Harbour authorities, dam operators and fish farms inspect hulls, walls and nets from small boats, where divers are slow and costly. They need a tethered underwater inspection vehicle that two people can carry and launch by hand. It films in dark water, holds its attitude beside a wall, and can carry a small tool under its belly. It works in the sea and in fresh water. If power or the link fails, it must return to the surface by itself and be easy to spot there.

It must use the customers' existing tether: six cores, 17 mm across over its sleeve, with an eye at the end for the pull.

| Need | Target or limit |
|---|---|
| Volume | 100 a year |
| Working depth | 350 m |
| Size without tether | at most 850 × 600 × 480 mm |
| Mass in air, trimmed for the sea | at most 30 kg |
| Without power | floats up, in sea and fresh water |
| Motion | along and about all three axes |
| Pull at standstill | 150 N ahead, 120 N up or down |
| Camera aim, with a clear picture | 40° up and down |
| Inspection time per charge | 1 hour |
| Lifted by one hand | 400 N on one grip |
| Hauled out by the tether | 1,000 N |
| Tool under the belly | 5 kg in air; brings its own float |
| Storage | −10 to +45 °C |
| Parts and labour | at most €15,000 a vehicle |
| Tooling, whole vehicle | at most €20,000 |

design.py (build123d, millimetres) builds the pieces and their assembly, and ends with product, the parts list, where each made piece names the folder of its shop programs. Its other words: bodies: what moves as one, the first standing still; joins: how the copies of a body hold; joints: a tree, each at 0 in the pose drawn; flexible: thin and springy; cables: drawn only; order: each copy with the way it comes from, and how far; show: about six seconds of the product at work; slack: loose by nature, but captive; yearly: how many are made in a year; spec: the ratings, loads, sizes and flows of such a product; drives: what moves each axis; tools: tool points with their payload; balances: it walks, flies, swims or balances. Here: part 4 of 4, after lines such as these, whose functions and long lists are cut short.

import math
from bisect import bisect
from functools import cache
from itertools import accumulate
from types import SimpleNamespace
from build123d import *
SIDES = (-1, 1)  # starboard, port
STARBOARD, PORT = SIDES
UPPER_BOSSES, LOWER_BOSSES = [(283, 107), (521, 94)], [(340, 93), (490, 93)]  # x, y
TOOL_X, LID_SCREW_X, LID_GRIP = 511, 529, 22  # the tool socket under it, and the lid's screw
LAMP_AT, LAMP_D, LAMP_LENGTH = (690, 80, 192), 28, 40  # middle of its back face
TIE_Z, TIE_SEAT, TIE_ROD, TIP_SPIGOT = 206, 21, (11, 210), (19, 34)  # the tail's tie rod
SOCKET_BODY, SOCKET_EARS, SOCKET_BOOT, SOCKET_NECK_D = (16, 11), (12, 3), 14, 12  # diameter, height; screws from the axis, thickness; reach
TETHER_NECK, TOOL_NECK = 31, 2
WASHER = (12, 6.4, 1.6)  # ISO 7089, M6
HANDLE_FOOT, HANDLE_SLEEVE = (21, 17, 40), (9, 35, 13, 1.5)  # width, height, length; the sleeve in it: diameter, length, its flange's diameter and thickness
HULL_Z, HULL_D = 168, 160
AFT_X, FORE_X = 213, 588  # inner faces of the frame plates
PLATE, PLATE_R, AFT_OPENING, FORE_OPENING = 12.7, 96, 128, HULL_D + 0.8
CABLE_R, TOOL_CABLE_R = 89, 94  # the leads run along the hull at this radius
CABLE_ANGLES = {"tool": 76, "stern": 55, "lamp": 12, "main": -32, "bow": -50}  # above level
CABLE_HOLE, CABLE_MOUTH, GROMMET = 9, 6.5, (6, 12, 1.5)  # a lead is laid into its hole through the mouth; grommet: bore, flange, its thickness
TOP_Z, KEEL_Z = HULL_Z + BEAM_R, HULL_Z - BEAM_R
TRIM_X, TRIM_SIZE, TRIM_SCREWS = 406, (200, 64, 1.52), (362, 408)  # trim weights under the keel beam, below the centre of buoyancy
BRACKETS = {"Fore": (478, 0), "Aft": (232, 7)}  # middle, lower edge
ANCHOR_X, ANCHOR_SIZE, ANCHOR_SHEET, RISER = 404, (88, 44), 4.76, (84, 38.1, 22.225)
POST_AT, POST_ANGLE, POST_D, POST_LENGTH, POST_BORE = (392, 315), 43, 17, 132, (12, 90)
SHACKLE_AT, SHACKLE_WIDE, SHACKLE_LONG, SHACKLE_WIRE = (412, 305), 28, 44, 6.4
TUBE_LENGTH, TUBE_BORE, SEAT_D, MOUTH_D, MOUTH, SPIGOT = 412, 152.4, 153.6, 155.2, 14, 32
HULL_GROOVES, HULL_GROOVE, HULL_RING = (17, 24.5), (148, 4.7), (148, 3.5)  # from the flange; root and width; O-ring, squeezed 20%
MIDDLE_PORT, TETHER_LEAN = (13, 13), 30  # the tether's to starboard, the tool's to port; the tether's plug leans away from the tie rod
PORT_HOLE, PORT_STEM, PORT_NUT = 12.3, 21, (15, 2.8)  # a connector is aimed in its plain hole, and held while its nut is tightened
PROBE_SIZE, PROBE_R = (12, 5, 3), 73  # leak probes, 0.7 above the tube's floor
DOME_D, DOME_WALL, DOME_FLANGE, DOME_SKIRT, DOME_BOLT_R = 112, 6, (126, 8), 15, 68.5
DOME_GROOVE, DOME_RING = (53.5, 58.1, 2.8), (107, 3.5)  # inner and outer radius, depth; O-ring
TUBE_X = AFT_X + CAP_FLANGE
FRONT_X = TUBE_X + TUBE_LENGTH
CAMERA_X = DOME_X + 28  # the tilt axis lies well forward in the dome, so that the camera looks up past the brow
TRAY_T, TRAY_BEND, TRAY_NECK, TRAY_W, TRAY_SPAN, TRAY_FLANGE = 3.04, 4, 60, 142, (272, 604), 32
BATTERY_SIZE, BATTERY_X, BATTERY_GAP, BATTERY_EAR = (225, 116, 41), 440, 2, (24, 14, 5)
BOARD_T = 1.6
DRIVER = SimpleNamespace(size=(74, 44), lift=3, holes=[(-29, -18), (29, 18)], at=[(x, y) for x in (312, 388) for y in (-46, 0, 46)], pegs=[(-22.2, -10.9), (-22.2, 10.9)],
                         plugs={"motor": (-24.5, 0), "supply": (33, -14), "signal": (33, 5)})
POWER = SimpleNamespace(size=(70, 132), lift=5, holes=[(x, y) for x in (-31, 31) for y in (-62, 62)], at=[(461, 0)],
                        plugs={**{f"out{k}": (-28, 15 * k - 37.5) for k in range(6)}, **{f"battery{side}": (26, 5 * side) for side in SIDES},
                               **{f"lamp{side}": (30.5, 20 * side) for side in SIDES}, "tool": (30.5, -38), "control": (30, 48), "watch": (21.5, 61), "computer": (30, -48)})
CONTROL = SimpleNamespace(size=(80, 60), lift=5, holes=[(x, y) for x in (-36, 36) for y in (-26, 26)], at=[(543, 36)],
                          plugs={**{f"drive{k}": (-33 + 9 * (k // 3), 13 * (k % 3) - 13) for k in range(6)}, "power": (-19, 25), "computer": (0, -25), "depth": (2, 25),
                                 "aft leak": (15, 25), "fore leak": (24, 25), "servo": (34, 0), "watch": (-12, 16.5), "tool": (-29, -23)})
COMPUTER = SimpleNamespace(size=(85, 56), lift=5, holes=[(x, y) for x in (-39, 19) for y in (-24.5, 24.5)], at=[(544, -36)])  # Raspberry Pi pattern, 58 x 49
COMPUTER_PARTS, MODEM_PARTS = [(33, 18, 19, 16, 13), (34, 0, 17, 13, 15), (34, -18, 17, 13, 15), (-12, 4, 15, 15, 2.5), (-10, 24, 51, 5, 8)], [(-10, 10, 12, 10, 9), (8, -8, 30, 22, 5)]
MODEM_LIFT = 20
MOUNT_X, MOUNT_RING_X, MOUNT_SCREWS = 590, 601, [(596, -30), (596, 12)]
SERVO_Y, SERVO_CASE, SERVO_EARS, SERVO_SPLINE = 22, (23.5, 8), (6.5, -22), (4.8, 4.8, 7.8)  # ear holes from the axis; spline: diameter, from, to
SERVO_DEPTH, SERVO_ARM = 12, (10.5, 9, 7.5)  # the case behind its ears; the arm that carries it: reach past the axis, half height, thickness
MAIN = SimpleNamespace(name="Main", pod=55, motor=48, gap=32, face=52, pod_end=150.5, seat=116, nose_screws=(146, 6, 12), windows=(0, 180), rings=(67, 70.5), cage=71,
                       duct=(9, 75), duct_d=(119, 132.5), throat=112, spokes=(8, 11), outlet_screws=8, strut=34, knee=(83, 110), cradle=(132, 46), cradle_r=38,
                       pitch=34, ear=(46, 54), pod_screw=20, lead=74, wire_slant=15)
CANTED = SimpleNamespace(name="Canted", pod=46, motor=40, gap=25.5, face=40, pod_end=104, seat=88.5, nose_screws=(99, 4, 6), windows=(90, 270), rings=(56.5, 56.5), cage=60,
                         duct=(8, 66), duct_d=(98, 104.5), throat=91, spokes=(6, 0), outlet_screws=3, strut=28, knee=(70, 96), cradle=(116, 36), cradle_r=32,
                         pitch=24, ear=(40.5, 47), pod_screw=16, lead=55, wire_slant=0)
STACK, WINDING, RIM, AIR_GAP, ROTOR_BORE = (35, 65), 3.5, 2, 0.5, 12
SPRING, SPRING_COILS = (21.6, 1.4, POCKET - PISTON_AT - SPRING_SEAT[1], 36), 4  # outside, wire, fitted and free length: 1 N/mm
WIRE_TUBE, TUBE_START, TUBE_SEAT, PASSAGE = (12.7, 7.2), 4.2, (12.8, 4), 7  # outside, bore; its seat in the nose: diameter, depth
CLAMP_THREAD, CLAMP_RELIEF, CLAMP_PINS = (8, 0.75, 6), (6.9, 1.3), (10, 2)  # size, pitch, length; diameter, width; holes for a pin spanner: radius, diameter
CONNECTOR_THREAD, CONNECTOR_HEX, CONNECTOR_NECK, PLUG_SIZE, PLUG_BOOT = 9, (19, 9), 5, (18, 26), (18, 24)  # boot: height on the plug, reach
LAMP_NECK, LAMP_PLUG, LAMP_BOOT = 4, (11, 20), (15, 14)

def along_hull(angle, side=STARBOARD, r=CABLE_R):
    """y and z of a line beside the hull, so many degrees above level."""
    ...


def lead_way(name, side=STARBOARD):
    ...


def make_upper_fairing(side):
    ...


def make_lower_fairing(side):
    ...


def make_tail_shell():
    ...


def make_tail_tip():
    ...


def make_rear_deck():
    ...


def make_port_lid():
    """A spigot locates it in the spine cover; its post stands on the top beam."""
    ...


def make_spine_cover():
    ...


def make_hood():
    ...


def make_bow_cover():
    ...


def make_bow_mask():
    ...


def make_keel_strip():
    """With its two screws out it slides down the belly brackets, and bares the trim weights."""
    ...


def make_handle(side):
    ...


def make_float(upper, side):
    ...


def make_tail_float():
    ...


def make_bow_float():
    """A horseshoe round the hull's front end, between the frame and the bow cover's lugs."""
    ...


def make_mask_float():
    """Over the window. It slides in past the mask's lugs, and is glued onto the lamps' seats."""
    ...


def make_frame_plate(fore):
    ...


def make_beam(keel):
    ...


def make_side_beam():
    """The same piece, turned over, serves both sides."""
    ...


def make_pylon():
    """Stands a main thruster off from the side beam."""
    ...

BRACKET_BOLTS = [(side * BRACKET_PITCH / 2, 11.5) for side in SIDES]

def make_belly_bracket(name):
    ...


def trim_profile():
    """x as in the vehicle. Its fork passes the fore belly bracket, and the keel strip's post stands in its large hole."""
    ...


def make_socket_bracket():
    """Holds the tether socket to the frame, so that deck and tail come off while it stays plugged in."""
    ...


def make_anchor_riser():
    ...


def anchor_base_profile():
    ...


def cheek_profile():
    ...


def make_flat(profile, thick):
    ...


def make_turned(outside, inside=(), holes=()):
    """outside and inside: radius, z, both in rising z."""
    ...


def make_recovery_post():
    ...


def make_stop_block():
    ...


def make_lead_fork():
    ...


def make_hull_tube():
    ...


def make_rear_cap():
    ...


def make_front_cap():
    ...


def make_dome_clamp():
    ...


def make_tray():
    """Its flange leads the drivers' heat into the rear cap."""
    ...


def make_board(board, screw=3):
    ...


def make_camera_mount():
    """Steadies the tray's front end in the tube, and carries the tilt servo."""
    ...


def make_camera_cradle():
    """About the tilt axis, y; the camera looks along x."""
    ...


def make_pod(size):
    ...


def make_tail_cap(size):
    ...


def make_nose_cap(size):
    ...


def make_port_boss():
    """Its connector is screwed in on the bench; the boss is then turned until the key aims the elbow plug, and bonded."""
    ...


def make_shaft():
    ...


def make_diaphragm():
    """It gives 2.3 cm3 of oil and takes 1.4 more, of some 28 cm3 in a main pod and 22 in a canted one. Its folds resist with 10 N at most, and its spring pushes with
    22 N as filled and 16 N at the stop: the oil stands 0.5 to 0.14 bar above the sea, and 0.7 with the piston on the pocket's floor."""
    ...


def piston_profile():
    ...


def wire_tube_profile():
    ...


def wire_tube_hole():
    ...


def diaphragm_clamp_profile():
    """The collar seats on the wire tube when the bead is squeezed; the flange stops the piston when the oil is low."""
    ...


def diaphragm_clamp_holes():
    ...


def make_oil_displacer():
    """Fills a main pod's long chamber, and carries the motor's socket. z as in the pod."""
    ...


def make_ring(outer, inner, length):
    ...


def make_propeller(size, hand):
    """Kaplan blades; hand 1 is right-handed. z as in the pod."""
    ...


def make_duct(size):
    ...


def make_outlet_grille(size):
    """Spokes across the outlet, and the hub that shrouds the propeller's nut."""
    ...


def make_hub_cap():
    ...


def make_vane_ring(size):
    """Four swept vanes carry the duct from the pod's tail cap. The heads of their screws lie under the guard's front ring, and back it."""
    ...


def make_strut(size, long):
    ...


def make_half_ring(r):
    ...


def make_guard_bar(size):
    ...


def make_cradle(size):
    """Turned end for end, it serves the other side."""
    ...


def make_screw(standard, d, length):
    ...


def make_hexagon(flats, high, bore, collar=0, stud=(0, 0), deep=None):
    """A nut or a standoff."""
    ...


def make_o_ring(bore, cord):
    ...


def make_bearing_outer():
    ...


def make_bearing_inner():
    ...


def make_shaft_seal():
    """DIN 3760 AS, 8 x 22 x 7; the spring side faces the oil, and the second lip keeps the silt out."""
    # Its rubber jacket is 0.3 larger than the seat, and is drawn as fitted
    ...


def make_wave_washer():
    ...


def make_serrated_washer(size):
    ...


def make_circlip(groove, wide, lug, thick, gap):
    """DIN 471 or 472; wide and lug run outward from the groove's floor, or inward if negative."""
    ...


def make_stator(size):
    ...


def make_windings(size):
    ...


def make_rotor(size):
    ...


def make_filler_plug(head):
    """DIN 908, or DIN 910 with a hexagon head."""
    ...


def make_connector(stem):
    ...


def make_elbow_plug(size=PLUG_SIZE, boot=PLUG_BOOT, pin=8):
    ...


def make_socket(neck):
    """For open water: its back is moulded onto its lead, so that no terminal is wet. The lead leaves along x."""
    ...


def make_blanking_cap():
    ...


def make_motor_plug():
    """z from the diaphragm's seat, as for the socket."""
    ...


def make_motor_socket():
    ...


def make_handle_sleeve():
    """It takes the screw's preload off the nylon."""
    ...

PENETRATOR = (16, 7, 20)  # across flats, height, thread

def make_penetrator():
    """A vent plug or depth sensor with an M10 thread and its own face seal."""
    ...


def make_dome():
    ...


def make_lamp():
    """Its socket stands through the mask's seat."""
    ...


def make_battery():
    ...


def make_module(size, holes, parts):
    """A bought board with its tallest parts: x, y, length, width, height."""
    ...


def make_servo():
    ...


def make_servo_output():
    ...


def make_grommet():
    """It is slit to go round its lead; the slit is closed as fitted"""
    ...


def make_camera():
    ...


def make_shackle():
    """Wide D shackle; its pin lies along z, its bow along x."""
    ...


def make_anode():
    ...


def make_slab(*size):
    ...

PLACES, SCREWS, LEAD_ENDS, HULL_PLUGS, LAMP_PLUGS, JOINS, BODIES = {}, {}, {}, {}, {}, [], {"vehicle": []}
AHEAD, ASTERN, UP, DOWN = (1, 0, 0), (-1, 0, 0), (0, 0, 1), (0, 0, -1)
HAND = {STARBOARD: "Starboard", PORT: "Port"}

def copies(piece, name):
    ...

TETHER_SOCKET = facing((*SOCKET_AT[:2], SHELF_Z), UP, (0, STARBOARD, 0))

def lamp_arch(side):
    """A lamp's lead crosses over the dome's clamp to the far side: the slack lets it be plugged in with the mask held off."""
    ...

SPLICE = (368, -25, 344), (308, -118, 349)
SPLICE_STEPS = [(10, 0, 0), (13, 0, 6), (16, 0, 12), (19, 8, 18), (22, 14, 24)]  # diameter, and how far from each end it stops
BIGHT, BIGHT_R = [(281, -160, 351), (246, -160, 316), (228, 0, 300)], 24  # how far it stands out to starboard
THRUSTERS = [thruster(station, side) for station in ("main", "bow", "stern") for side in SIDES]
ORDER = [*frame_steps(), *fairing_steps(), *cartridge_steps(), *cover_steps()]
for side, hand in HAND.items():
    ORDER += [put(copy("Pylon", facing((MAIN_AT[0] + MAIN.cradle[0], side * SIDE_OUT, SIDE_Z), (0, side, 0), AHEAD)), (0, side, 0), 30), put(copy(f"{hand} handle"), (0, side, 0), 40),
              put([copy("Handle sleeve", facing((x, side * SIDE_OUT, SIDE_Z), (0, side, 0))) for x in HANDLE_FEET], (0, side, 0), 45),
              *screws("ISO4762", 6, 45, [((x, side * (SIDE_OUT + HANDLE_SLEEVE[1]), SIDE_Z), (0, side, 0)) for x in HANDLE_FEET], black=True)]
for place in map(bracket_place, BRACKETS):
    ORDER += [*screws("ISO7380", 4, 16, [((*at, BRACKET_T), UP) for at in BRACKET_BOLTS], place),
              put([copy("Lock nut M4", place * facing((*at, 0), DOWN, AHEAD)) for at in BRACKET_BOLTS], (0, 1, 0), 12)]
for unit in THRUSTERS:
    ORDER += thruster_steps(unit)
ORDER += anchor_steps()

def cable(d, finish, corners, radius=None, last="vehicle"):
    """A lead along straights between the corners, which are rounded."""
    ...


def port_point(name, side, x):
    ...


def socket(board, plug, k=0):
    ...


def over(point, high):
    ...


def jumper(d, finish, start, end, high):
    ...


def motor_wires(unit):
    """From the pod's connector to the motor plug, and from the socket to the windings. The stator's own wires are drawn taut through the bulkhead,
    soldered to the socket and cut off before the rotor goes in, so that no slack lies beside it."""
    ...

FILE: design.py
def all_cables():
    pins, pack, neck, leads = AFT_X + PORT_STEM, BATTERY_X - BATTERY_SIZE[0] / 2, TRAY_SPAN[0] - 4, []
    boots = {key: LEAD_ENDS[plug] for key, plug in HULL_PLUGS.items()}
    into_cap = lambda name, side: [(boots[name, side].X, *lead_way(name, side)), boots[name, side]]
    from_cap = lambda name, side, run: [port_point(name, side, pins), port_point(name, side, pins + run)]
    drivers = {("stern", -1): 0, ("bow", -1): 1, ("stern", 1): 2, ("main", -1): 3, ("bow", 1): 4, ("main", 1): 5}
    for unit in THRUSTERS:
        name, side, k = unit.station, unit.side, drivers[unit.station, unit.side]
        leads.append(cable(6, "black rubber", [unit.lead, (unit.lead.X, *lead_way(name, side)), *into_cap(name, side)], 19))
        motor = socket(DRIVER, "motor", k)
        rise = {"stern": [port_point(name, side, pins)], "main": [*from_cap(name, side, 20), (pins + 26, side * 50, HULL_Z + 42)],
                "bow": [*from_cap(name, side, 16), (pins + 20, side * 46, HULL_Z - 18), (pins + 26, side * 30, HULL_Z + 48)]}[name]
        leads.append(cable(5, "blue plastic", [*rise, over(motor, {"stern": 30, "main": 42, "bow": 48}[name]), motor], 15.5))
        leads.append(jumper(4.4, "red plastic", socket(POWER, f"out{(0, 1, 5, 2, 4, 3)[k]}"), socket(DRIVER, "supply", k), 36 if k < 3 else 28))
        leads.append(jumper(2, "white plastic", socket(CONTROL, f"drive{k}"), socket(DRIVER, "signal", k), 40 + k % 2 * 3))
        leads += motor_wires(unit)
    for side in SIDES:
        dodge = [(UPPER_BOSSES[1][0] + x, *along_hull(CABLE_ANGLES["lamp"], -side, CABLE_R - inward)) for x, inward in ((40, 0), (12, 5.5), (-12, 5.5), (-40, 0))]  # behind a fairing's boss
        leads.append(cable(4.5, "black rubber", [LEAD_ENDS[LAMP_PLUGS[side]], *lamp_arch(side), (LAMP_AT[0] - 58, *lead_way("lamp", -side)), *dodge, *into_cap("lamp", -side)], 15))
        lamp = socket(POWER, f"lamp{side}")
        leads.append(cable(2.5, "orange plastic", [*from_cap("lamp", side, 12), (pins + 30, side * 60, HULL_Z + 32), over(lamp, 32), lamp]))
        for pole, colour in ((-1, "red"), (1, "black")):
            y, cell = side * (39 + 3 * pole), socket(POWER, f"battery{side}") + (3.6 * pole, 0, 0)
            leads.append(cable(4.8, f"{colour} rubber", [(pack, y, HULL_Z - 20), (neck, y, HULL_Z - 20), (neck, y, HULL_Z + 20), (neck + 8, side * 8, HULL_Z + 60 + 3 * pole),
                                                         over(cell, 60 + 3 * pole), cell]))
    computer = Vector(*COMPUTER.at[0], HULL_Z + COMPUTER.lift + BOARD_T + 1)
    modem, serial, tool = computer + (-10, 10, MODEM_LIFT + BOARD_T + 8), socket(CONTROL, "tool"), socket(POWER, "tool")
    depth, aft_leak, fore_leak, servo = (socket(CONTROL, name) for name in ("depth", "aft leak", "fore leak", "servo"))
    fork, tip = map(Vector, SPLICE)
    splice = (tip - fork).normalized()
    tether, boot, plug = Vector(port_point("tether", STARBOARD, pins)), boots["tether", STARBOARD], LEAD_ENDS["tether"]
    deck, top = (TETHER_SOCKET * Pos(SOCKET_BOOT, 0, SOCKET_BODY[1] / 2)).position, TOP_Z + SOCKET_BODY[1] / 2
    beside, edge, floor = lead_way("tool", PORT), TRAY_W / 2 + 2.5, HULL_Z - PROBE_R
    back = Vector(CAMERA_X + SERVO_CASE[1] / 2 - SERVO_CASE[0], SERVO_Y + SERVO_DEPTH - 2, HULL_Z)
    return leads + [
        jumper(2.5, "red plastic", socket(POWER, "control"), socket(CONTROL, "power"), 24),
        jumper(2, "white plastic", socket(POWER, "watch"), socket(CONTROL, "watch"), 30),
        jumper(2.5, "red plastic", socket(POWER, "computer"), computer + (-30, -14, 0), 21),
        jumper(2.5, "white plastic", socket(CONTROL, "computer"), computer + (-14, 24, 8), 24),
        cable(3.5, "grey plastic", [computer + (42.5, 0, 7), computer + (54, 0, 7), computer + (54, 0, 42), computer + (8, -8, 42), computer + (8, -8, MODEM_LIFT + BOARD_T + 4)]),
        cable(2.5, "green plastic", [tether + (0, 2, 0), tether + (14, 2, 0), (pins + 28, 0, HULL_Z + 69), over(modem, 62), modem]),
        cable(3.5, "yellow plastic", [tether - (0, 2, 0), tether + (13, -2, 0), (pins + 13, -56, HULL_Z + 12), (pins + 22, -52, HULL_Z - 30), (pack, -48, HULL_Z - 32)]),
        cable(3, "orange plastic", [*from_cap("tool", PORT, 14), (pins + 30, 0, HULL_Z + 52), over(tool, 52), tool]),
        cable(2, "grey plastic", [*from_cap("tool", PORT, 10), (pins + 24, 14, HULL_Z + 55), over(serial, 55), serial]),
        cable(2, "white plastic", [port_point("top", PORT, AFT_X + PENETRATOR[2]), port_point("top", PORT, pins + 13), (pins + 40, 22, HULL_Z + 54), (500, 30, HULL_Z + 54), over(depth, 34), depth]),
        cable(1.6, "white plastic", [(TUBE_X + SPIGOT + PROBE_SIZE[2], 0, floor), (neck, 0, floor), (neck - 2, 52, HULL_Z - 30), (neck - 2, 50, HULL_Z + 46), (520, 40, HULL_Z + 46),
                                     over(aft_leak, 34), aft_leak]),
        cable(1.6, "white plastic", [(MOUNT_RING_X - PROBE_SIZE[2], 0, floor), (MOUNT_X - 2, 0, floor), (MOUNT_X - 6, 52, HULL_Z - 46), (MOUNT_X - 10, edge, HULL_Z - 12),
                                     (MOUNT_X - 10, edge, HULL_Z + 10), over(fore_leak, 26), fore_leak]),
        *[cable(1.1, f"{colour} plastic", [Vector(p) + (0, 1.2 * k, 0) for p in (servo, over(servo, 26), (FRONT_X, back.Y, HULL_Z + 20), (FRONT_X + 14, back.Y, HULL_Z), back)])
          for k, colour in ((-1, "orange"), (0, "red"), (1, "brown"))],
        cable(2.5, "black plastic", [computer + (42.5, 18, 7), computer + (52, 18, 10), (MOUNT_X + 22, -20, HULL_Z + 24), (FRONT_X + 8, -32, HULL_Z),
                                     (CAMERA_X - 8, -32, HULL_Z), (CAMERA_X - 8, -12, HULL_Z)], last="camera"),
        cable(6, "black rubber", [deck, (boot.X, boot.Y - (deck.Z - boot.Z) * math.tan(math.radians(TETHER_LEAN)), deck.Z), boot], 18.5),
        cable(6, "black rubber", [(TOOL_X - SOCKET_BOOT, 0, top), (TOOL_X - 23, 0, top), (TOOL_X - 45, beside[0], top), (TOOL_X - 68, *beside), *into_cap("tool", PORT)], 19),
        cable(7, "dark grey rubber", [fork, *BIGHT, plug], BIGHT_R),
        *[cable(d, "black rubber", [fork + splice * start, tip - splice * end]) for d, start, end in SPLICE_STEPS],
        cable(17, "#3d4326 plastic", [(-40, -30, 433), (150, -28, 395), (310, -27, 366)], 400),
        cable(18, "black rubber", [(310, -27, 366), (360, -26, 356), (385, -26, 345)], 60),
        cable(11, "black rubber", [(380, -26, 348), (410, -24, 318), (SHACKLE_AT[0] + 30, -SHACKLE_WIDE / 2 - 3, SHACKLE_AT[1] + 8)], 40, "shackle")]


if __name__ == "__main__":
    assembly = Compound(children=[
        *copies(make_upper_fairing(STARBOARD), "Starboard upper fairing"),  # Starboard upper fairing
        *copies(make_lower_fairing(STARBOARD), "Starboard lower fairing"),  # Starboard lower fairing
        *copies(make_handle(STARBOARD), "Starboard handle"),  # Starboard handle
        *copies(make_float(True, STARBOARD), "Starboard upper float"),  # Starboard upper float
        *copies(make_float(False, STARBOARD), "Starboard lower float"),  # Starboard lower float
        *copies(make_upper_fairing(PORT), "Port upper fairing"),  # Port upper fairing
        *copies(make_lower_fairing(PORT), "Port lower fairing"),  # Port lower fairing
        *copies(make_handle(PORT), "Port handle"),  # Port handle
        *copies(make_float(True, PORT), "Port upper float"),  # Port upper float
        *copies(make_float(False, PORT), "Port lower float"),  # Port lower float
        *copies(make_tail_shell(), "Tail shell"),  # Tail shell
        *copies(make_tail_tip(), "Tail tip"),  # Tail tip
        *copies(make_tail_float(), "Tail float"),  # Tail float
        *copies(make_bow_float(), "Bow float"),  # Bow float
        *copies(make_mask_float(), "Mask float"),  # Mask float
        *copies(make_rear_deck(), "Rear deck"),  # Rear deck
        *copies(make_spine_cover(), "Spine cover"),  # Spine cover
        *copies(make_port_lid(), "Port lid"),  # Port lid
        *copies(make_hood(), "Hood"),  # Hood
        *copies(make_bow_cover(), "Bow cover"),  # Bow cover
        *copies(make_bow_mask(), "Bow mask"),  # Bow mask
        *copies(make_keel_strip(), "Keel strip"),  # Keel strip
        *copies(make_frame_plate(False), "Aft frame plate"),  # Aft frame plate
        *copies(make_frame_plate(True), "Fore frame plate"),  # Fore frame plate
        *copies(make_beam(False), "Top beam"),  # Top beam
        *copies(make_beam(True), "Keel beam"),  # Keel beam
        *copies(make_belly_bracket("Fore"), "Fore belly bracket"),  # Fore belly bracket
        *copies(make_belly_bracket("Aft"), "Aft belly bracket"),  # Aft belly bracket
        *copies(make_flat(anchor_base_profile(), ANCHOR_SHEET), "Anchor base"),  # Anchor base
        *copies(make_flat(cheek_profile(), ANCHOR_SHEET), "Anchor cheek"),  # Anchor cheek
        *copies(make_side_beam(), "Side beam"),  # Side beam
        *copies(make_pylon(), "Pylon"),  # Pylon
        *copies(make_socket_bracket(), "Socket bracket"),  # Socket bracket
        *copies(make_flat(trim_profile(), TRIM_SIZE[2]), "Trim weight"),  # Trim weight
        *copies(make_handle_sleeve(), "Handle sleeve"),  # Handle sleeve
        *copies(make_anchor_riser(), "Anchor riser"),  # Anchor riser
        *copies(make_recovery_post(), "Recovery post"),  # Recovery post
        *copies(make_stop_block(), "Stop block"),  # Stop block
        *copies(make_lead_fork(), "Lead fork"),  # Lead fork
        *copies(make_shackle(), "Shackle"),  # Shackle
        *copies(make_anode(), "Anode"),  # Anode
        *copies(make_hull_tube(), "Hull tube"),  # Hull tube
        *copies(make_rear_cap(), "Rear cap"),  # Rear cap
        *copies(make_front_cap(), "Front cap"),  # Front cap
        *copies(make_dome_clamp(), "Dome clamp"),  # Dome clamp
        *copies(make_dome(), "Dome"),  # Dome
        *copies(make_tray(), "Tray"),  # Tray
        *copies(make_battery(), "Battery"),  # Battery
        *copies(make_camera_mount(), "Camera mount"),  # Camera mount
        *copies(make_camera_cradle(), "Camera cradle"),  # Camera cradle
        *copies(make_camera(), "Camera"),  # Camera
        *copies(make_lamp(), "Lamp"),  # Lamp
        *copies(make_o_ring(*HULL_RING), "Hull seal"),  # Hull seal
        *copies(make_o_ring(*DOME_RING), "Dome seal"),  # Dome seal
        *copies(make_penetrator(), "Vent plug"),  # Vent plug
        *copies(make_penetrator(), "Depth sensor"),  # Depth sensor
        *copies(make_slab(*PROBE_SIZE), "Leak probe"),  # Leak probe
        *copies(make_board(DRIVER), "Driver board"),  # Driver board
        *copies(make_board(POWER), "Power board"),  # Power board
        *copies(make_board(CONTROL), "Control board"),  # Control board
        *copies(make_slab(16, 30, DRIVER.lift + 0.4), "Thermal pad"),  # Thermal pad
        *copies(make_module(COMPUTER.size, COMPUTER.holes, COMPUTER_PARTS), "Computer"),  # Computer
        *copies(make_module(COMPUTER.size, COMPUTER.holes, MODEM_PARTS), "Modem"),  # Modem
        *copies(make_servo(), "Tilt servo"),  # Tilt servo
        *copies(make_servo_output(), "Tilt servo output"),  # Tilt servo output
        *copies(make_ring(6, 3.2, DRIVER.lift), "Spacer 3"),  # Spacer 3
        *copies(make_ring(6, 3.2, POWER.lift), "Spacer 5"),  # Spacer 5
        *copies(make_hexagon(5, COMPUTER.lift, 2.5, stud=(2.5, 4), deep=4), "Standoff 5"),  # Standoff 5
        *copies(make_hexagon(5, MODEM_LIFT, 2.5, stud=(2.5, 4.5), deep=6), "Standoff 20"),  # Standoff 20
        *copies(make_pod(MAIN), "Main pod"),  # Main pod
        *copies(make_tail_cap(MAIN), "Main tail cap"),  # Main tail cap
        *copies(make_nose_cap(MAIN), "Main nose cap"),  # Main nose cap
        *copies(make_stator(MAIN), "Main stator"),  # Main stator
        *copies(make_windings(MAIN), "Main windings"),  # Main windings
        *copies(make_rotor(MAIN), "Main rotor"),  # Main rotor
        *copies(make_vane_ring(MAIN), "Main vane ring"),  # Main vane ring
        *copies(make_duct(MAIN), "Main duct"),  # Main duct
        *copies(make_outlet_grille(MAIN), "Main outlet grille"),  # Main outlet grille
        *copies(make_cradle(MAIN), "Main cradle"),  # Main cradle
        *copies(make_guard_bar(MAIN), "Main guard bar"),  # Main guard bar
        *copies(make_propeller(MAIN, 1), "Main propeller right"),  # Main propeller right
        *copies(make_propeller(MAIN, -1), "Main propeller left"),  # Main propeller left
        *copies(make_strut(MAIN, True), "Main long strut"),  # Main long strut
        *copies(make_strut(MAIN, False), "Main short strut"),  # Main short strut
        *copies(make_o_ring(MAIN.motor - 3, 2), "Main pod seal"),  # Main pod seal
        *copies(make_filler_plug(5), "Main filler plug"),  # Main filler plug
        *copies(make_pod(CANTED), "Canted pod"),  # Canted pod
        *copies(make_tail_cap(CANTED), "Canted tail cap"),  # Canted tail cap
        *copies(make_nose_cap(CANTED), "Canted nose cap"),  # Canted nose cap
        *copies(make_stator(CANTED), "Canted stator"),  # Canted stator
        *copies(make_windings(CANTED), "Canted windings"),  # Canted windings
        *copies(make_rotor(CANTED), "Canted rotor"),  # Canted rotor
        *copies(make_vane_ring(CANTED), "Canted vane ring"),  # Canted vane ring
        *copies(make_duct(CANTED), "Canted duct"),  # Canted duct
        *copies(make_outlet_grille(CANTED), "Canted outlet grille"),  # Canted outlet grille
        *copies(make_cradle(CANTED), "Canted cradle"),  # Canted cradle
        *copies(make_guard_bar(CANTED), "Canted guard bar"),  # Canted guard bar
        *copies(make_propeller(CANTED, 1), "Canted propeller right"),  # Canted propeller right
        *copies(make_propeller(CANTED, -1), "Canted propeller left"),  # Canted propeller left
        *copies(make_strut(CANTED, True), "Canted long strut"),  # Canted long strut
        *copies(make_strut(CANTED, False), "Canted short strut"),  # Canted short strut
        *copies(make_o_ring(CANTED.motor - 3, 2), "Canted pod seal"),  # Canted pod seal
        *copies(make_filler_plug(0), "Canted filler plug"),  # Canted filler plug
        *copies(make_half_ring(MAIN.rings[0]), "Half ring 134"),  # Half ring 134
        *copies(make_half_ring(MAIN.rings[1]), "Half ring 141"),  # Half ring 141
        *copies(make_half_ring(CANTED.rings[0]), "Half ring 113"),  # Half ring 113
        *copies(make_hub_cap(), "Hub cap"),  # Hub cap
        *copies(make_shaft(), "Shaft"),  # Shaft
        *copies(make_port_boss(), "Connector boss"),  # Connector boss
        *copies(make_diaphragm(), "Diaphragm"),  # Diaphragm
        *copies(make_turned(*piston_profile()), "Compensator piston"),  # Compensator piston
        *copies(make_ring(SPRING[0], SPRING[0] - 2 * SPRING[1], SPRING[2]), "Compensator spring"),  # Compensator spring
        *copies(make_turned(wire_tube_profile(), holes=[wire_tube_hole()]), "Wire tube"),  # Wire tube
        *copies(make_turned(*diaphragm_clamp_profile(), diaphragm_clamp_holes()), "Diaphragm clamp"),  # Diaphragm clamp
        *copies(make_oil_displacer(), "Oil displacer"),  # Oil displacer
        *copies(make_motor_plug(), "Motor plug"),  # Motor plug
        *copies(make_motor_socket(), "Motor socket"),  # Motor socket
        *copies(make_wave_washer(), "Wave washer"),  # Wave washer
        *copies(make_bearing_outer(), "Bearing outer ring"),  # Bearing outer ring
        *copies(make_bearing_inner(), "Bearing inner ring"),  # Bearing inner ring
        *copies(make_shaft_seal(), "Shaft seal"),  # Shaft seal
        *copies(make_circlip(23, -2, -4.2, 1, 5), "Bore circlip"),  # Bore circlip
        *copies(make_circlip(7.6, 1.3, 3.2, 0.8, 1.8), "Shaft circlip"),  # Shaft circlip
        *copies(make_ring(*WASHER), "Washer M6"),  # Washer M6
        *copies(make_grommet(), "Grommet"),  # Grommet
        *copies(make_turned([(1.2, 0), (1.5, 0.3), (1.5, 15.7), (1.2, 16)]), "Drive pin"),  # Drive pin
        *copies(make_ring(14, 8.7, 1), "Filler seal"),  # Filler seal
        *copies(make_connector(CONNECTOR_THREAD), "Bulkhead connector"),  # Bulkhead connector
        *copies(make_connector(PORT_STEM), "Hull connector"),  # Hull connector
        *copies(make_elbow_plug(), "Elbow plug"),  # Elbow plug
        *copies(make_connector(PORT_STEM), "Tether connector"),  # Tether connector
        *copies(make_elbow_plug(), "Tether plug"),  # Tether plug
        *copies(make_socket(TETHER_NECK), "Tether socket"),  # Tether socket
        *copies(make_connector(PORT_STEM), "Tool connector"),  # Tool connector
        *copies(make_elbow_plug(), "Tool plug"),  # Tool plug
        *copies(make_socket(TOOL_NECK), "Tool socket"),  # Tool socket
        *copies(make_blanking_cap(), "Blanking cap"),  # Blanking cap
        *copies(make_elbow_plug(LAMP_PLUG, LAMP_BOOT, 5), "Lamp plug"),  # Lamp plug
        *copies(make_hexagon(10, 5.2, 6, 1.8), "Lock nut M6"),  # Lock nut M6
        *copies(make_turned([(2.5, -TIE_ROD[1]), (2.5, 0)]), "Tie rod"),  # Tie rod
        *copies(make_hexagon(8, 4.7, 5, 1.5), "Lock nut M5"),  # Lock nut M5
        *copies(make_hexagon(7, 3.2, 4, 1.8), "Lock nut M4"),  # Lock nut M4
        *copies(make_hexagon(*PORT_NUT, 12), "Port nut"),  # Port nut
        *copies(make_serrated_washer(4), "Serrated washer M4"),  # Serrated washer M4
        *copies(make_serrated_washer(5), "Serrated washer M5"),  # Serrated washer M5
        *copies(make_screw("ISO10642", 3, 6), "Countersunk screw M3x6"),  # Countersunk screw M3x6
        *copies(make_screw("ISO10642", 3, 8), "Countersunk screw M3x8"),  # Countersunk screw M3x8
        *copies(make_screw("ISO10642", 3, 12), "Countersunk screw M3x12"),  # Countersunk screw M3x12
        *copies(make_screw("ISO10642", 4, 16), "Countersunk screw M4x16"),  # Countersunk screw M4x16
        *copies(make_screw("ISO10642", 4, 20), "Countersunk screw M4x20"),  # Countersunk screw M4x20
        *copies(make_screw("ISO4762", 2, 5), "Cap screw M2x5"),  # Cap screw M2x5
        *copies(make_screw("ISO4762", 2.5, 5), "Cap screw M2.5x5"),  # Cap screw M2.5x5
        *copies(make_screw("ISO4762", 3, 6), "Cap screw M3x6"),  # Cap screw M3x6
        *copies(make_screw("ISO4762", 3, 8), "Cap screw M3x8"),  # Cap screw M3x8
        *copies(make_screw("ISO4762", 3, 10), "Cap screw M3x10"),  # Cap screw M3x10
        *copies(make_screw("ISO4762", 4, 10), "Cap screw M4x10"),  # Cap screw M4x10
        *copies(make_screw("ISO4762", 4, 16), "Cap screw M4x16"),  # Cap screw M4x16
        *copies(make_screw("ISO4762", 4, 20), "Cap screw M4x20"),  # Cap screw M4x20
        *copies(make_screw("ISO4762", 5, 25), "Cap screw M5x25"),  # Cap screw M5x25
        *copies(make_screw("ISO4762", 5, 30), "Cap screw M5x30"),  # Cap screw M5x30
        *copies(make_screw("ISO4762", 5, 50), "Cap screw M5x50"),  # Cap screw M5x50
        *copies(make_screw("ISO4762", 5, 80), "Cap screw M5x80"),  # Cap screw M5x80
        *copies(make_screw("ISO4762", 6, 25), "Cap screw M6x25"),  # Cap screw M6x25
        *copies(make_screw("ISO4762", 6, 45), "Cap screw M6x45"),  # Cap screw M6x45
        *copies(make_screw("ISO4762", 6, 50), "Cap screw M6x50"),  # Cap screw M6x50
        *copies(make_screw("ISO4762", 3, 30), "Black screw M3x30"),  # Black screw M3x30
        *copies(make_screw("ISO4762", 5, 20), "Black screw M5x20"),  # Black screw M5x20
        *copies(make_screw("ISO4762", 6, 45), "Black screw M6x45"),  # Black screw M6x45
        *copies(make_screw("ISO7380", 4, 16), "Button screw M4x16"),  # Button screw M4x16
        *copies(make_screw("ISO7380", 5, 10), "Button screw M5x10"),  # Button screw M5x10
        *copies(make_screw("ISO7380", 5, 16), "Button screw M5x16"),  # Button screw M5x16
        *copies(make_screw("ISO7380", 5, 35), "Button screw M5x35"),  # Button screw M5x35
        *copies(make_screw("TAPPING", 2.2, 6.5), "Tapping screw 2.2x6.5"),  # Tapping screw 2.2x6.5
        *copies(make_screw("TAPPING", 2.2, 9.5), "Tapping screw 2.2x9.5"),  # Tapping screw 2.2x9.5
        *copies(make_screw("TAPPING", 2.2, 13), "Tapping screw 2.2x13"),  # Tapping screw 2.2x13
        *copies(make_screw("TAPPING", 2.9, 9.5), "Tapping screw 2.9x9.5"),  # Tapping screw 2.9x9.5
        *copies(make_screw("TAPPING", 2.9, 13), "Tapping screw 2.9x13"),  # Tapping screw 2.9x13
    ])


def made(material, finish, *names, **more):
    return {name: {"folder": name.lower().replace(" ", "_"), "material": material, "finish": finish, **more} for name in names}


def bought(what, material, finish, grams=None, *threads):
    return {"bought": what, "material": material, "finish": finish, **({"grams": grams} if grams else {}), **({"threads": list(threads)} if threads else {})}


def thread(male, d, pitch, start, end):
    return {"male": male, "d": d, "pitch": pitch, "from": list(start), "to": list(end)}


def both(*names):
    return [f"{first} {name}" for name in names for first in ("Main", "Canted")]


def handed(*names):
    return [f"{hand} {name}" for name in names for hand in HAND.values()]


def motor(size, torque, stack, copper, magnets):
    name = f"frameless brushless motor {size.motor} x {STACK[1] - STACK[0]}, bore {ROTOR_BORE}, {torque} N m, 24 V"
    return {f"{size.name} stator": bought(name, "laminated silicon steel", "steel", stack), f"{size.name} windings": bought(name, "copper, potted", "copper", copper),
            f"{size.name} rotor": bought(name, "steel ring with neodymium magnets", "nickel", magnets)}


ALUMINIUM, STAINLESS, YELLOW, BLACK, ANODISED, BRIGHT = "aluminium 6061-T6", "stainless steel 316", "#e0dc14 paint", "#1c1d1f paint", "black anodised", "stainless steel"
SERVO = "slim camera tilt servo 23.5 x 8 x 17, metal gears, 0.18 N m, 5 V"
PENETRATOR_THREAD, SOCKET_THREAD = thread(True, 10, 1.5, (0, 0, -2), (0, 0, -PENETRATOR[2])), thread(True, 12, 1.5, (0, 0, -1), (0, 0, -CONNECTOR_THREAD))
STEM_THREAD, CLAMP_END = thread(True, 12, 1.5, (0, 0, -2), (0, 0, -PORT_STEM)), (0, 0, TUBE_START + CLAMP_THREAD[2])
RATINGS = {"Main": (0.8, 1.4, 3100), "Canted": (0.38, 1.05, 4000)}  # N m rated and peak, rpm: about 9 and 6 kgf of thrust

product = {
    "name": "Six-thruster inspection ROV",
    "yearly": 100,
    "pieces": {
        **made("ASA", YELLOW, *handed("upper fairing", "lower fairing"), "Tail shell"),
        **made("ASA", BLACK, "Spine cover", "Bow cover", "Bow mask", "Keel strip"),
        **made("PA12", "#1c1d1f plastic", "Tail tip", "Rear deck", "Port lid", "Hood", *handed("handle"), "Camera mount", "Camera cradle", "Hub cap", "Oil displacer",
               *both("outlet grille", "vane ring", "propeller right", "propeller left")),
        **made("foam", "dark grey plastic", *handed("upper float", "lower float"), "Tail float", "Bow float", "Mask float"),
        **made(ALUMINIUM, ANODISED, "Aft frame plate", "Fore frame plate", "Top beam", "Keel beam", "Side beam", "Pylon", "Anchor riser", "Fore belly bracket", "Aft belly bracket",
               "Hull tube", "Rear cap", "Front cap", "Dome clamp", "Stop block", "Lead fork", "Connector boss", *both("pod", "tail cap", "nose cap", "cradle")),
        **made(ALUMINIUM, ANODISED, "Wire tube", threads=[thread(False, *CLAMP_THREAD[:2], (0, 0, TUBE_START), CLAMP_END)]),
        **made(ALUMINIUM, "aluminium", "Diaphragm clamp", threads=[thread(True, *CLAMP_THREAD[:2], (0, 0, TUBE_START + CLAMP_RELIEF[1]), CLAMP_END)]),
        **made("aluminium 5052-H32", ANODISED, "Socket bracket"),
        **made(STAINLESS, BRIGHT, "Anchor base", "Anchor cheek", "Recovery post", "Trim weight", "Half ring 134", "Half ring 141", "Half ring 113",
               *both("long strut", "short strut", "guard bar"), "Compensator spring"),
        **made(STAINLESS, "chrome", "Shaft"),
        **made("HDPE", "#1c1d1f plastic", *both("duct")),
        **made("acetal (POM)", "white plastic", "Compensator piston"),
        **made("aluminium 5052-H32", "aluminium", "Tray"),
        **made("rubber NBR", "black rubber", "Diaphragm"),
        **made("FR4", "green", "Driver board", "Power board", "Control board"),
        **motor(MAIN, RATINGS["Main"][0], 240, 28, 160),
        **motor(CANTED, RATINGS["Canted"][0], 162, 19, 88),
        # Screws in metal go in with a medium threadlocker, which also keeps the sea out of the thread. Those that bond a piece to the anode take zinc paste instead:
        # their serrated washers bite through the anodising, or their heads lie in bare countersinks and counterbores. So frame, hull, cradles and pods are one conductor.
        **{name: bought(f"{standard} {'' if standard == 'TAPPING' else 'M'}{d}x{length}", STAINLESS, "blackened steel" if name.startswith("Black") else BRIGHT)
           for name, (standard, d, length) in SCREWS.items()},
        **{f"Serrated washer M{d}": bought(f"serrated lock washer DIN 6798 A, M{d}", STAINLESS, BRIGHT, grams) for d, grams in ((4, 0.15), (5, 0.28))},
        "Handle sleeve": bought("flanged compression limiter for M6, {} x {}".format(*HANDLE_SLEEVE), STAINLESS, "blackened steel", 9),
        "Wave washer": bought("wave spring washer for bearing 608, 21.6 x 17.8 x 0.3, 30 N", "spring steel", "bright steel", 0.277) | {"flexible": True},
        "Lock nut M6": bought("ISO7040 M6", STAINLESS, BRIGHT),
        "Tie rod": bought(f"ROD M5x{TIE_ROD[1]}", STAINLESS, BRIGHT),
        "Lock nut M5": bought("ISO7040 M5", STAINLESS, BRIGHT),
        "Lock nut M4": bought("ISO10511 M4", STAINLESS, BRIGHT),
        "Port nut": bought("hex lock nut M12x1.5, 15 across flats, 2.8 high", "brass", "nickel", 2.3, thread(False, 12, 1.5, (0, 0, 0), (0, 0, PORT_NUT[1]))),
        "Washer M6": bought("ISO7089 M6", STAINLESS, BRIGHT),
        "Grommet": bought(f"slit cable grommet for a hole of {CABLE_HOLE}, bore {GROMMET[0]}, panel {PLATE}", "rubber EPDM", "black rubber", 0.9),
        "Drive pin": bought("ISO2338 3x16", STAINLESS, BRIGHT),
        "Bearing outer ring": {"bought": "BEARING 608"},
        "Bearing inner ring": {"bought": "BEARING 608"},
        "Bore circlip": bought("bore circlip DIN 472 22 x 1, groove 23 x 1.1", "spring steel", "blackened spring steel", 1) | {"flexible": True},
        "Shaft circlip": bought("shaft circlip DIN 471 8 x 0.8, groove 7.6 x 0.9", "spring steel", "blackened spring steel", 0.24) | {"flexible": True},
        "Shaft seal": bought("rotary shaft seal 8 x 22 x 7, type AS with pressure lip for 5 bar, nbr, stainless spring", "rubber", "black rubber", 5.1),
        **{f"{size.name} pod seal": bought(f"ORING {size.motor - 3}x2", "rubber NBR", "black rubber") for size in (MAIN, CANTED)},
        "Hull seal": bought("ORING {}x{}".format(*HULL_RING), "rubber NBR", "black rubber"),
        "Dome seal": bought("ORING {}x{}".format(*DOME_RING), "rubber NBR", "black rubber"),
        "Filler seal": bought("bonded seal M8, 8.7 x 14 x 1, nitrile, 400 bar", STAINLESS, BRIGHT, 0.55),
        "Main filler plug": bought("screw plug DIN910 M8x1, hexagon head", "aluminium 6061-T6", ANODISED, 3.5, thread(True, 8, 1, (0, 0, -1.5), (0, 0, -8))),
        "Canted filler plug": bought("screw plug DIN908 M8x1, hexagon socket 4", "aluminium 6061-T6", ANODISED, 2.2, thread(True, 8, 1, (0, 0, -1.5), (0, 0, -8))),
        "Bulkhead connector": bought("underwater bulkhead connector M12x1.5 with face seal, 3 poles, 30 A", STAINLESS, BRIGHT, 28, SOCKET_THREAD),
        **{name: bought(f"underwater bulkhead connector M12x1.5 x {PORT_STEM} with face seal, {poles}", "aluminium 6061-T6", ANODISED, 16, STEM_THREAD)
           for name, poles in (("Hull connector", "3 poles, 30 A"), ("Tether connector", "6 poles, 8 A"), ("Tool connector", "4 poles, 8 A"))},
        **{name: bought(f"underwater elbow plug with locking sleeve, keyed, moulded on its lead, {poles}", "rubber CR", "black rubber", grams)
           for name, poles, grams in (("Elbow plug", "3 poles, 30 A", 14), ("Tether plug", "6 poles, 8 A", 14), ("Tool plug", "4 poles, 8 A", 14), ("Lamp plug", "2 poles, 3 A", 4))},
        **{name: bought(f"underwater flanged socket, moulded on its lead, for open water to 600 m, {poles}", "rubber CR", "black rubber", grams)
           for name, poles, grams in (("Tether socket", "6 poles, 8 A", 16), ("Tool socket", "4 poles, 8 A", 10))},
        "Blanking cap": bought("sealing cap for an underwater socket", "rubber CR", "black rubber", 2),
        "Motor plug": bought("round blind-mate plug 10 mm, keyed, with an oil way, 3 poles, 30 A", "PA6-GF30", "black plastic", 2),
        "Motor socket": bought("round blind-mate socket 10 mm, flanged, keyed, with an oil way and solder eyes, 3 poles, 30 A", "PA6-GF30", "black plastic", 3),
        "Vent plug": bought("vacuum test and relief plug M10 with face seal", "aluminium 7075-T6", ANODISED, 9, PENETRATOR_THREAD),
        "Depth sensor": bought("depth and temperature sensor M10 with face seal, 100 bar, I2C, 3.3 V", STAINLESS, BRIGHT, 22, PENETRATOR_THREAD),
        "Leak probe": bought("leak probe, self-adhesive, 3.3 V", "FR4", "blue plastic", 1),
        "Dome": bought(f"acrylic dome port {DOME_D} x {DOME_WALL}, flanged, 500 m", "acrylic", "clear", 185),
        "Lamp": bought("underwater LED lamp 24 V 15 W, 1500 lm, with glass window and socket", "aluminium 6061-T6", "aluminium", 55,
                       *[thread(False, 3, 0.5, (side * 9.5, 0, 0), (side * 9.5, 0, 7)) for side in SIDES]),
        "Battery": bought("lithium-ion battery pack 6S6P, 21.6 V 18 Ah 75 A, of 15 A cells, with protection board, thermistor, switch input and fused charge input",
                          "lithium-ion cells in a plastic case with four ears", "blue plastic", 1850),
        "Computer": bought("single-board computer 85 x 56, 5 V 6 W", "FR4", "green", 46),
        "Modem": bought("power-line modem board 85 x 56, 5 V 2 W", "FR4", "blue plastic", 38),
        "Camera": bought("camera module 25 x 24 with M12 lens, 5 V 1 W", "FR4", "black plastic", 12),
        "Tilt servo": bought(SERVO, "plastic", "black plastic", 8.3),
        "Tilt servo output": bought(SERVO, "brass", "brass", 0.7, thread(False, 2, 0.4, (0, 0, SERVO_SPLINE[2]), (0, 0, SERVO_SPLINE[2] - 4.5))),
        "Thermal pad": bought("thermal gap pad 16 x 30 x 3.4, 3 W/mK", "silicone", "grey rubber", 4),
        "Spacer 3": bought("round spacer M3 x 3, bore 3.2, outside 6, nylon", "PA6", "white plastic", 0.07),
        "Spacer 5": bought("round spacer M3 x 5, bore 3.2, outside 6, nylon", "PA6", "white plastic", 0.12),
        **{f"Standoff {high}": bought(f"male-female hexagon standoff M2.5 x {high} + {stud}, 5 across flats, brass", "brass", "brass", round(0.17 * high, 1),
                                      thread(True, 2.5, 0.45, (0, 0, 0), (0, 0, -stud)), thread(False, 2.5, 0.45, (0, 0, high), (0, 0, high - deep)))
           for high, stud, deep in ((COMPUTER.lift, 4, 4), (MODEM_LIFT, 4.5, 6))},
        "Shackle": bought("wide D shackle 6 mm", STAINLESS, BRIGHT, 33),
        "Anode": bought("zinc pencil anode 14 x 26 with M5 stud", "zinc", "zinc", 29, thread(True, 5, 0.8, (0, 0, 0), (0, 0, -9))),  # 18 Ah: some 900 h in the sea
    },
    "bodies": BODIES,
    "joins": JOINS,
    "joints": [
        *[{"name": unit.tag, "type": "hinge", "on": "vehicle", "moves": f"{unit.tag} rotor", "at": list(unit.pod.position), "axis": list(unit.frame.z_dir)} for unit in THRUSTERS],
        {"name": "camera tilt", "type": "hinge", "on": "vehicle", "moves": "camera", "at": [CAMERA_X, 0, HULL_Z], "axis": [0, -1, 0], "range": [-48, 48]},
        {"name": "shackle", "type": "hinge", "on": "vehicle", "moves": "shackle", "at": [SHACKLE_AT[0], 0, SHACKLE_AT[1]], "axis": [0, -1, 0], "slack": True},
    ],

    "drives": [
        *[{"joint": unit.tag, "by": unit.motor, "rated": RATINGS[unit.size.name][0], "peak": RATINGS[unit.size.name][1], "speed": 6 * RATINGS[unit.size.name][2], "brake": False} for unit in THRUSTERS],
        {"joint": "camera tilt", "by": ["Tilt servo-1", "Tilt servo output-1"], "rated": 0.06, "peak": 0.18, "speed": 300, "brake": False},
    ],
    "tools": [{"on": "Fore belly bracket-1", "at": [BRACKETS["Fore"][0], 0, BRACKET_BOLTS[0][1]], "payload_kg": 5}],
    "balances": True,
    "cables": all_cables(),
    "order": ORDER,
    "show": [
        {"move": {f"{hand.lower()} main": 720 * side for side, hand in HAND.items()}, "seconds": 1.5, "steady": True},
        {"move": {unit.tag: 720 * unit.side for unit in THRUSTERS if unit.size is CANTED} | {"camera tilt": -40}, "seconds": 1.5, "steady": True},
        {"light": True, "seconds": 0.5},
        {"move": {unit.tag: 2520 * unit.side for unit in THRUSTERS} | {"camera tilt": 35}, "seconds": 2, "steady": True},
        {"move": {unit.tag: 2160 * unit.side for unit in THRUSTERS} | {"camera tilt": 0}, "seconds": 1},
    ],
    "spec": {"grams": 25500, "volts": 21.6,
             "loads": [{"on": "Port handle-1", "newtons": 400, "way": [0, 0.97, 0.24], "at": [400, 165, 207]},  # hanging from one hand
                       {"on": "Anchor cheek-1", "newtons": 1000, "way": list(UP), "at": [SHACKLE_AT[0], -POST_D / 2, SHACKLE_AT[1]]}]},  # hauled out by its tether
}
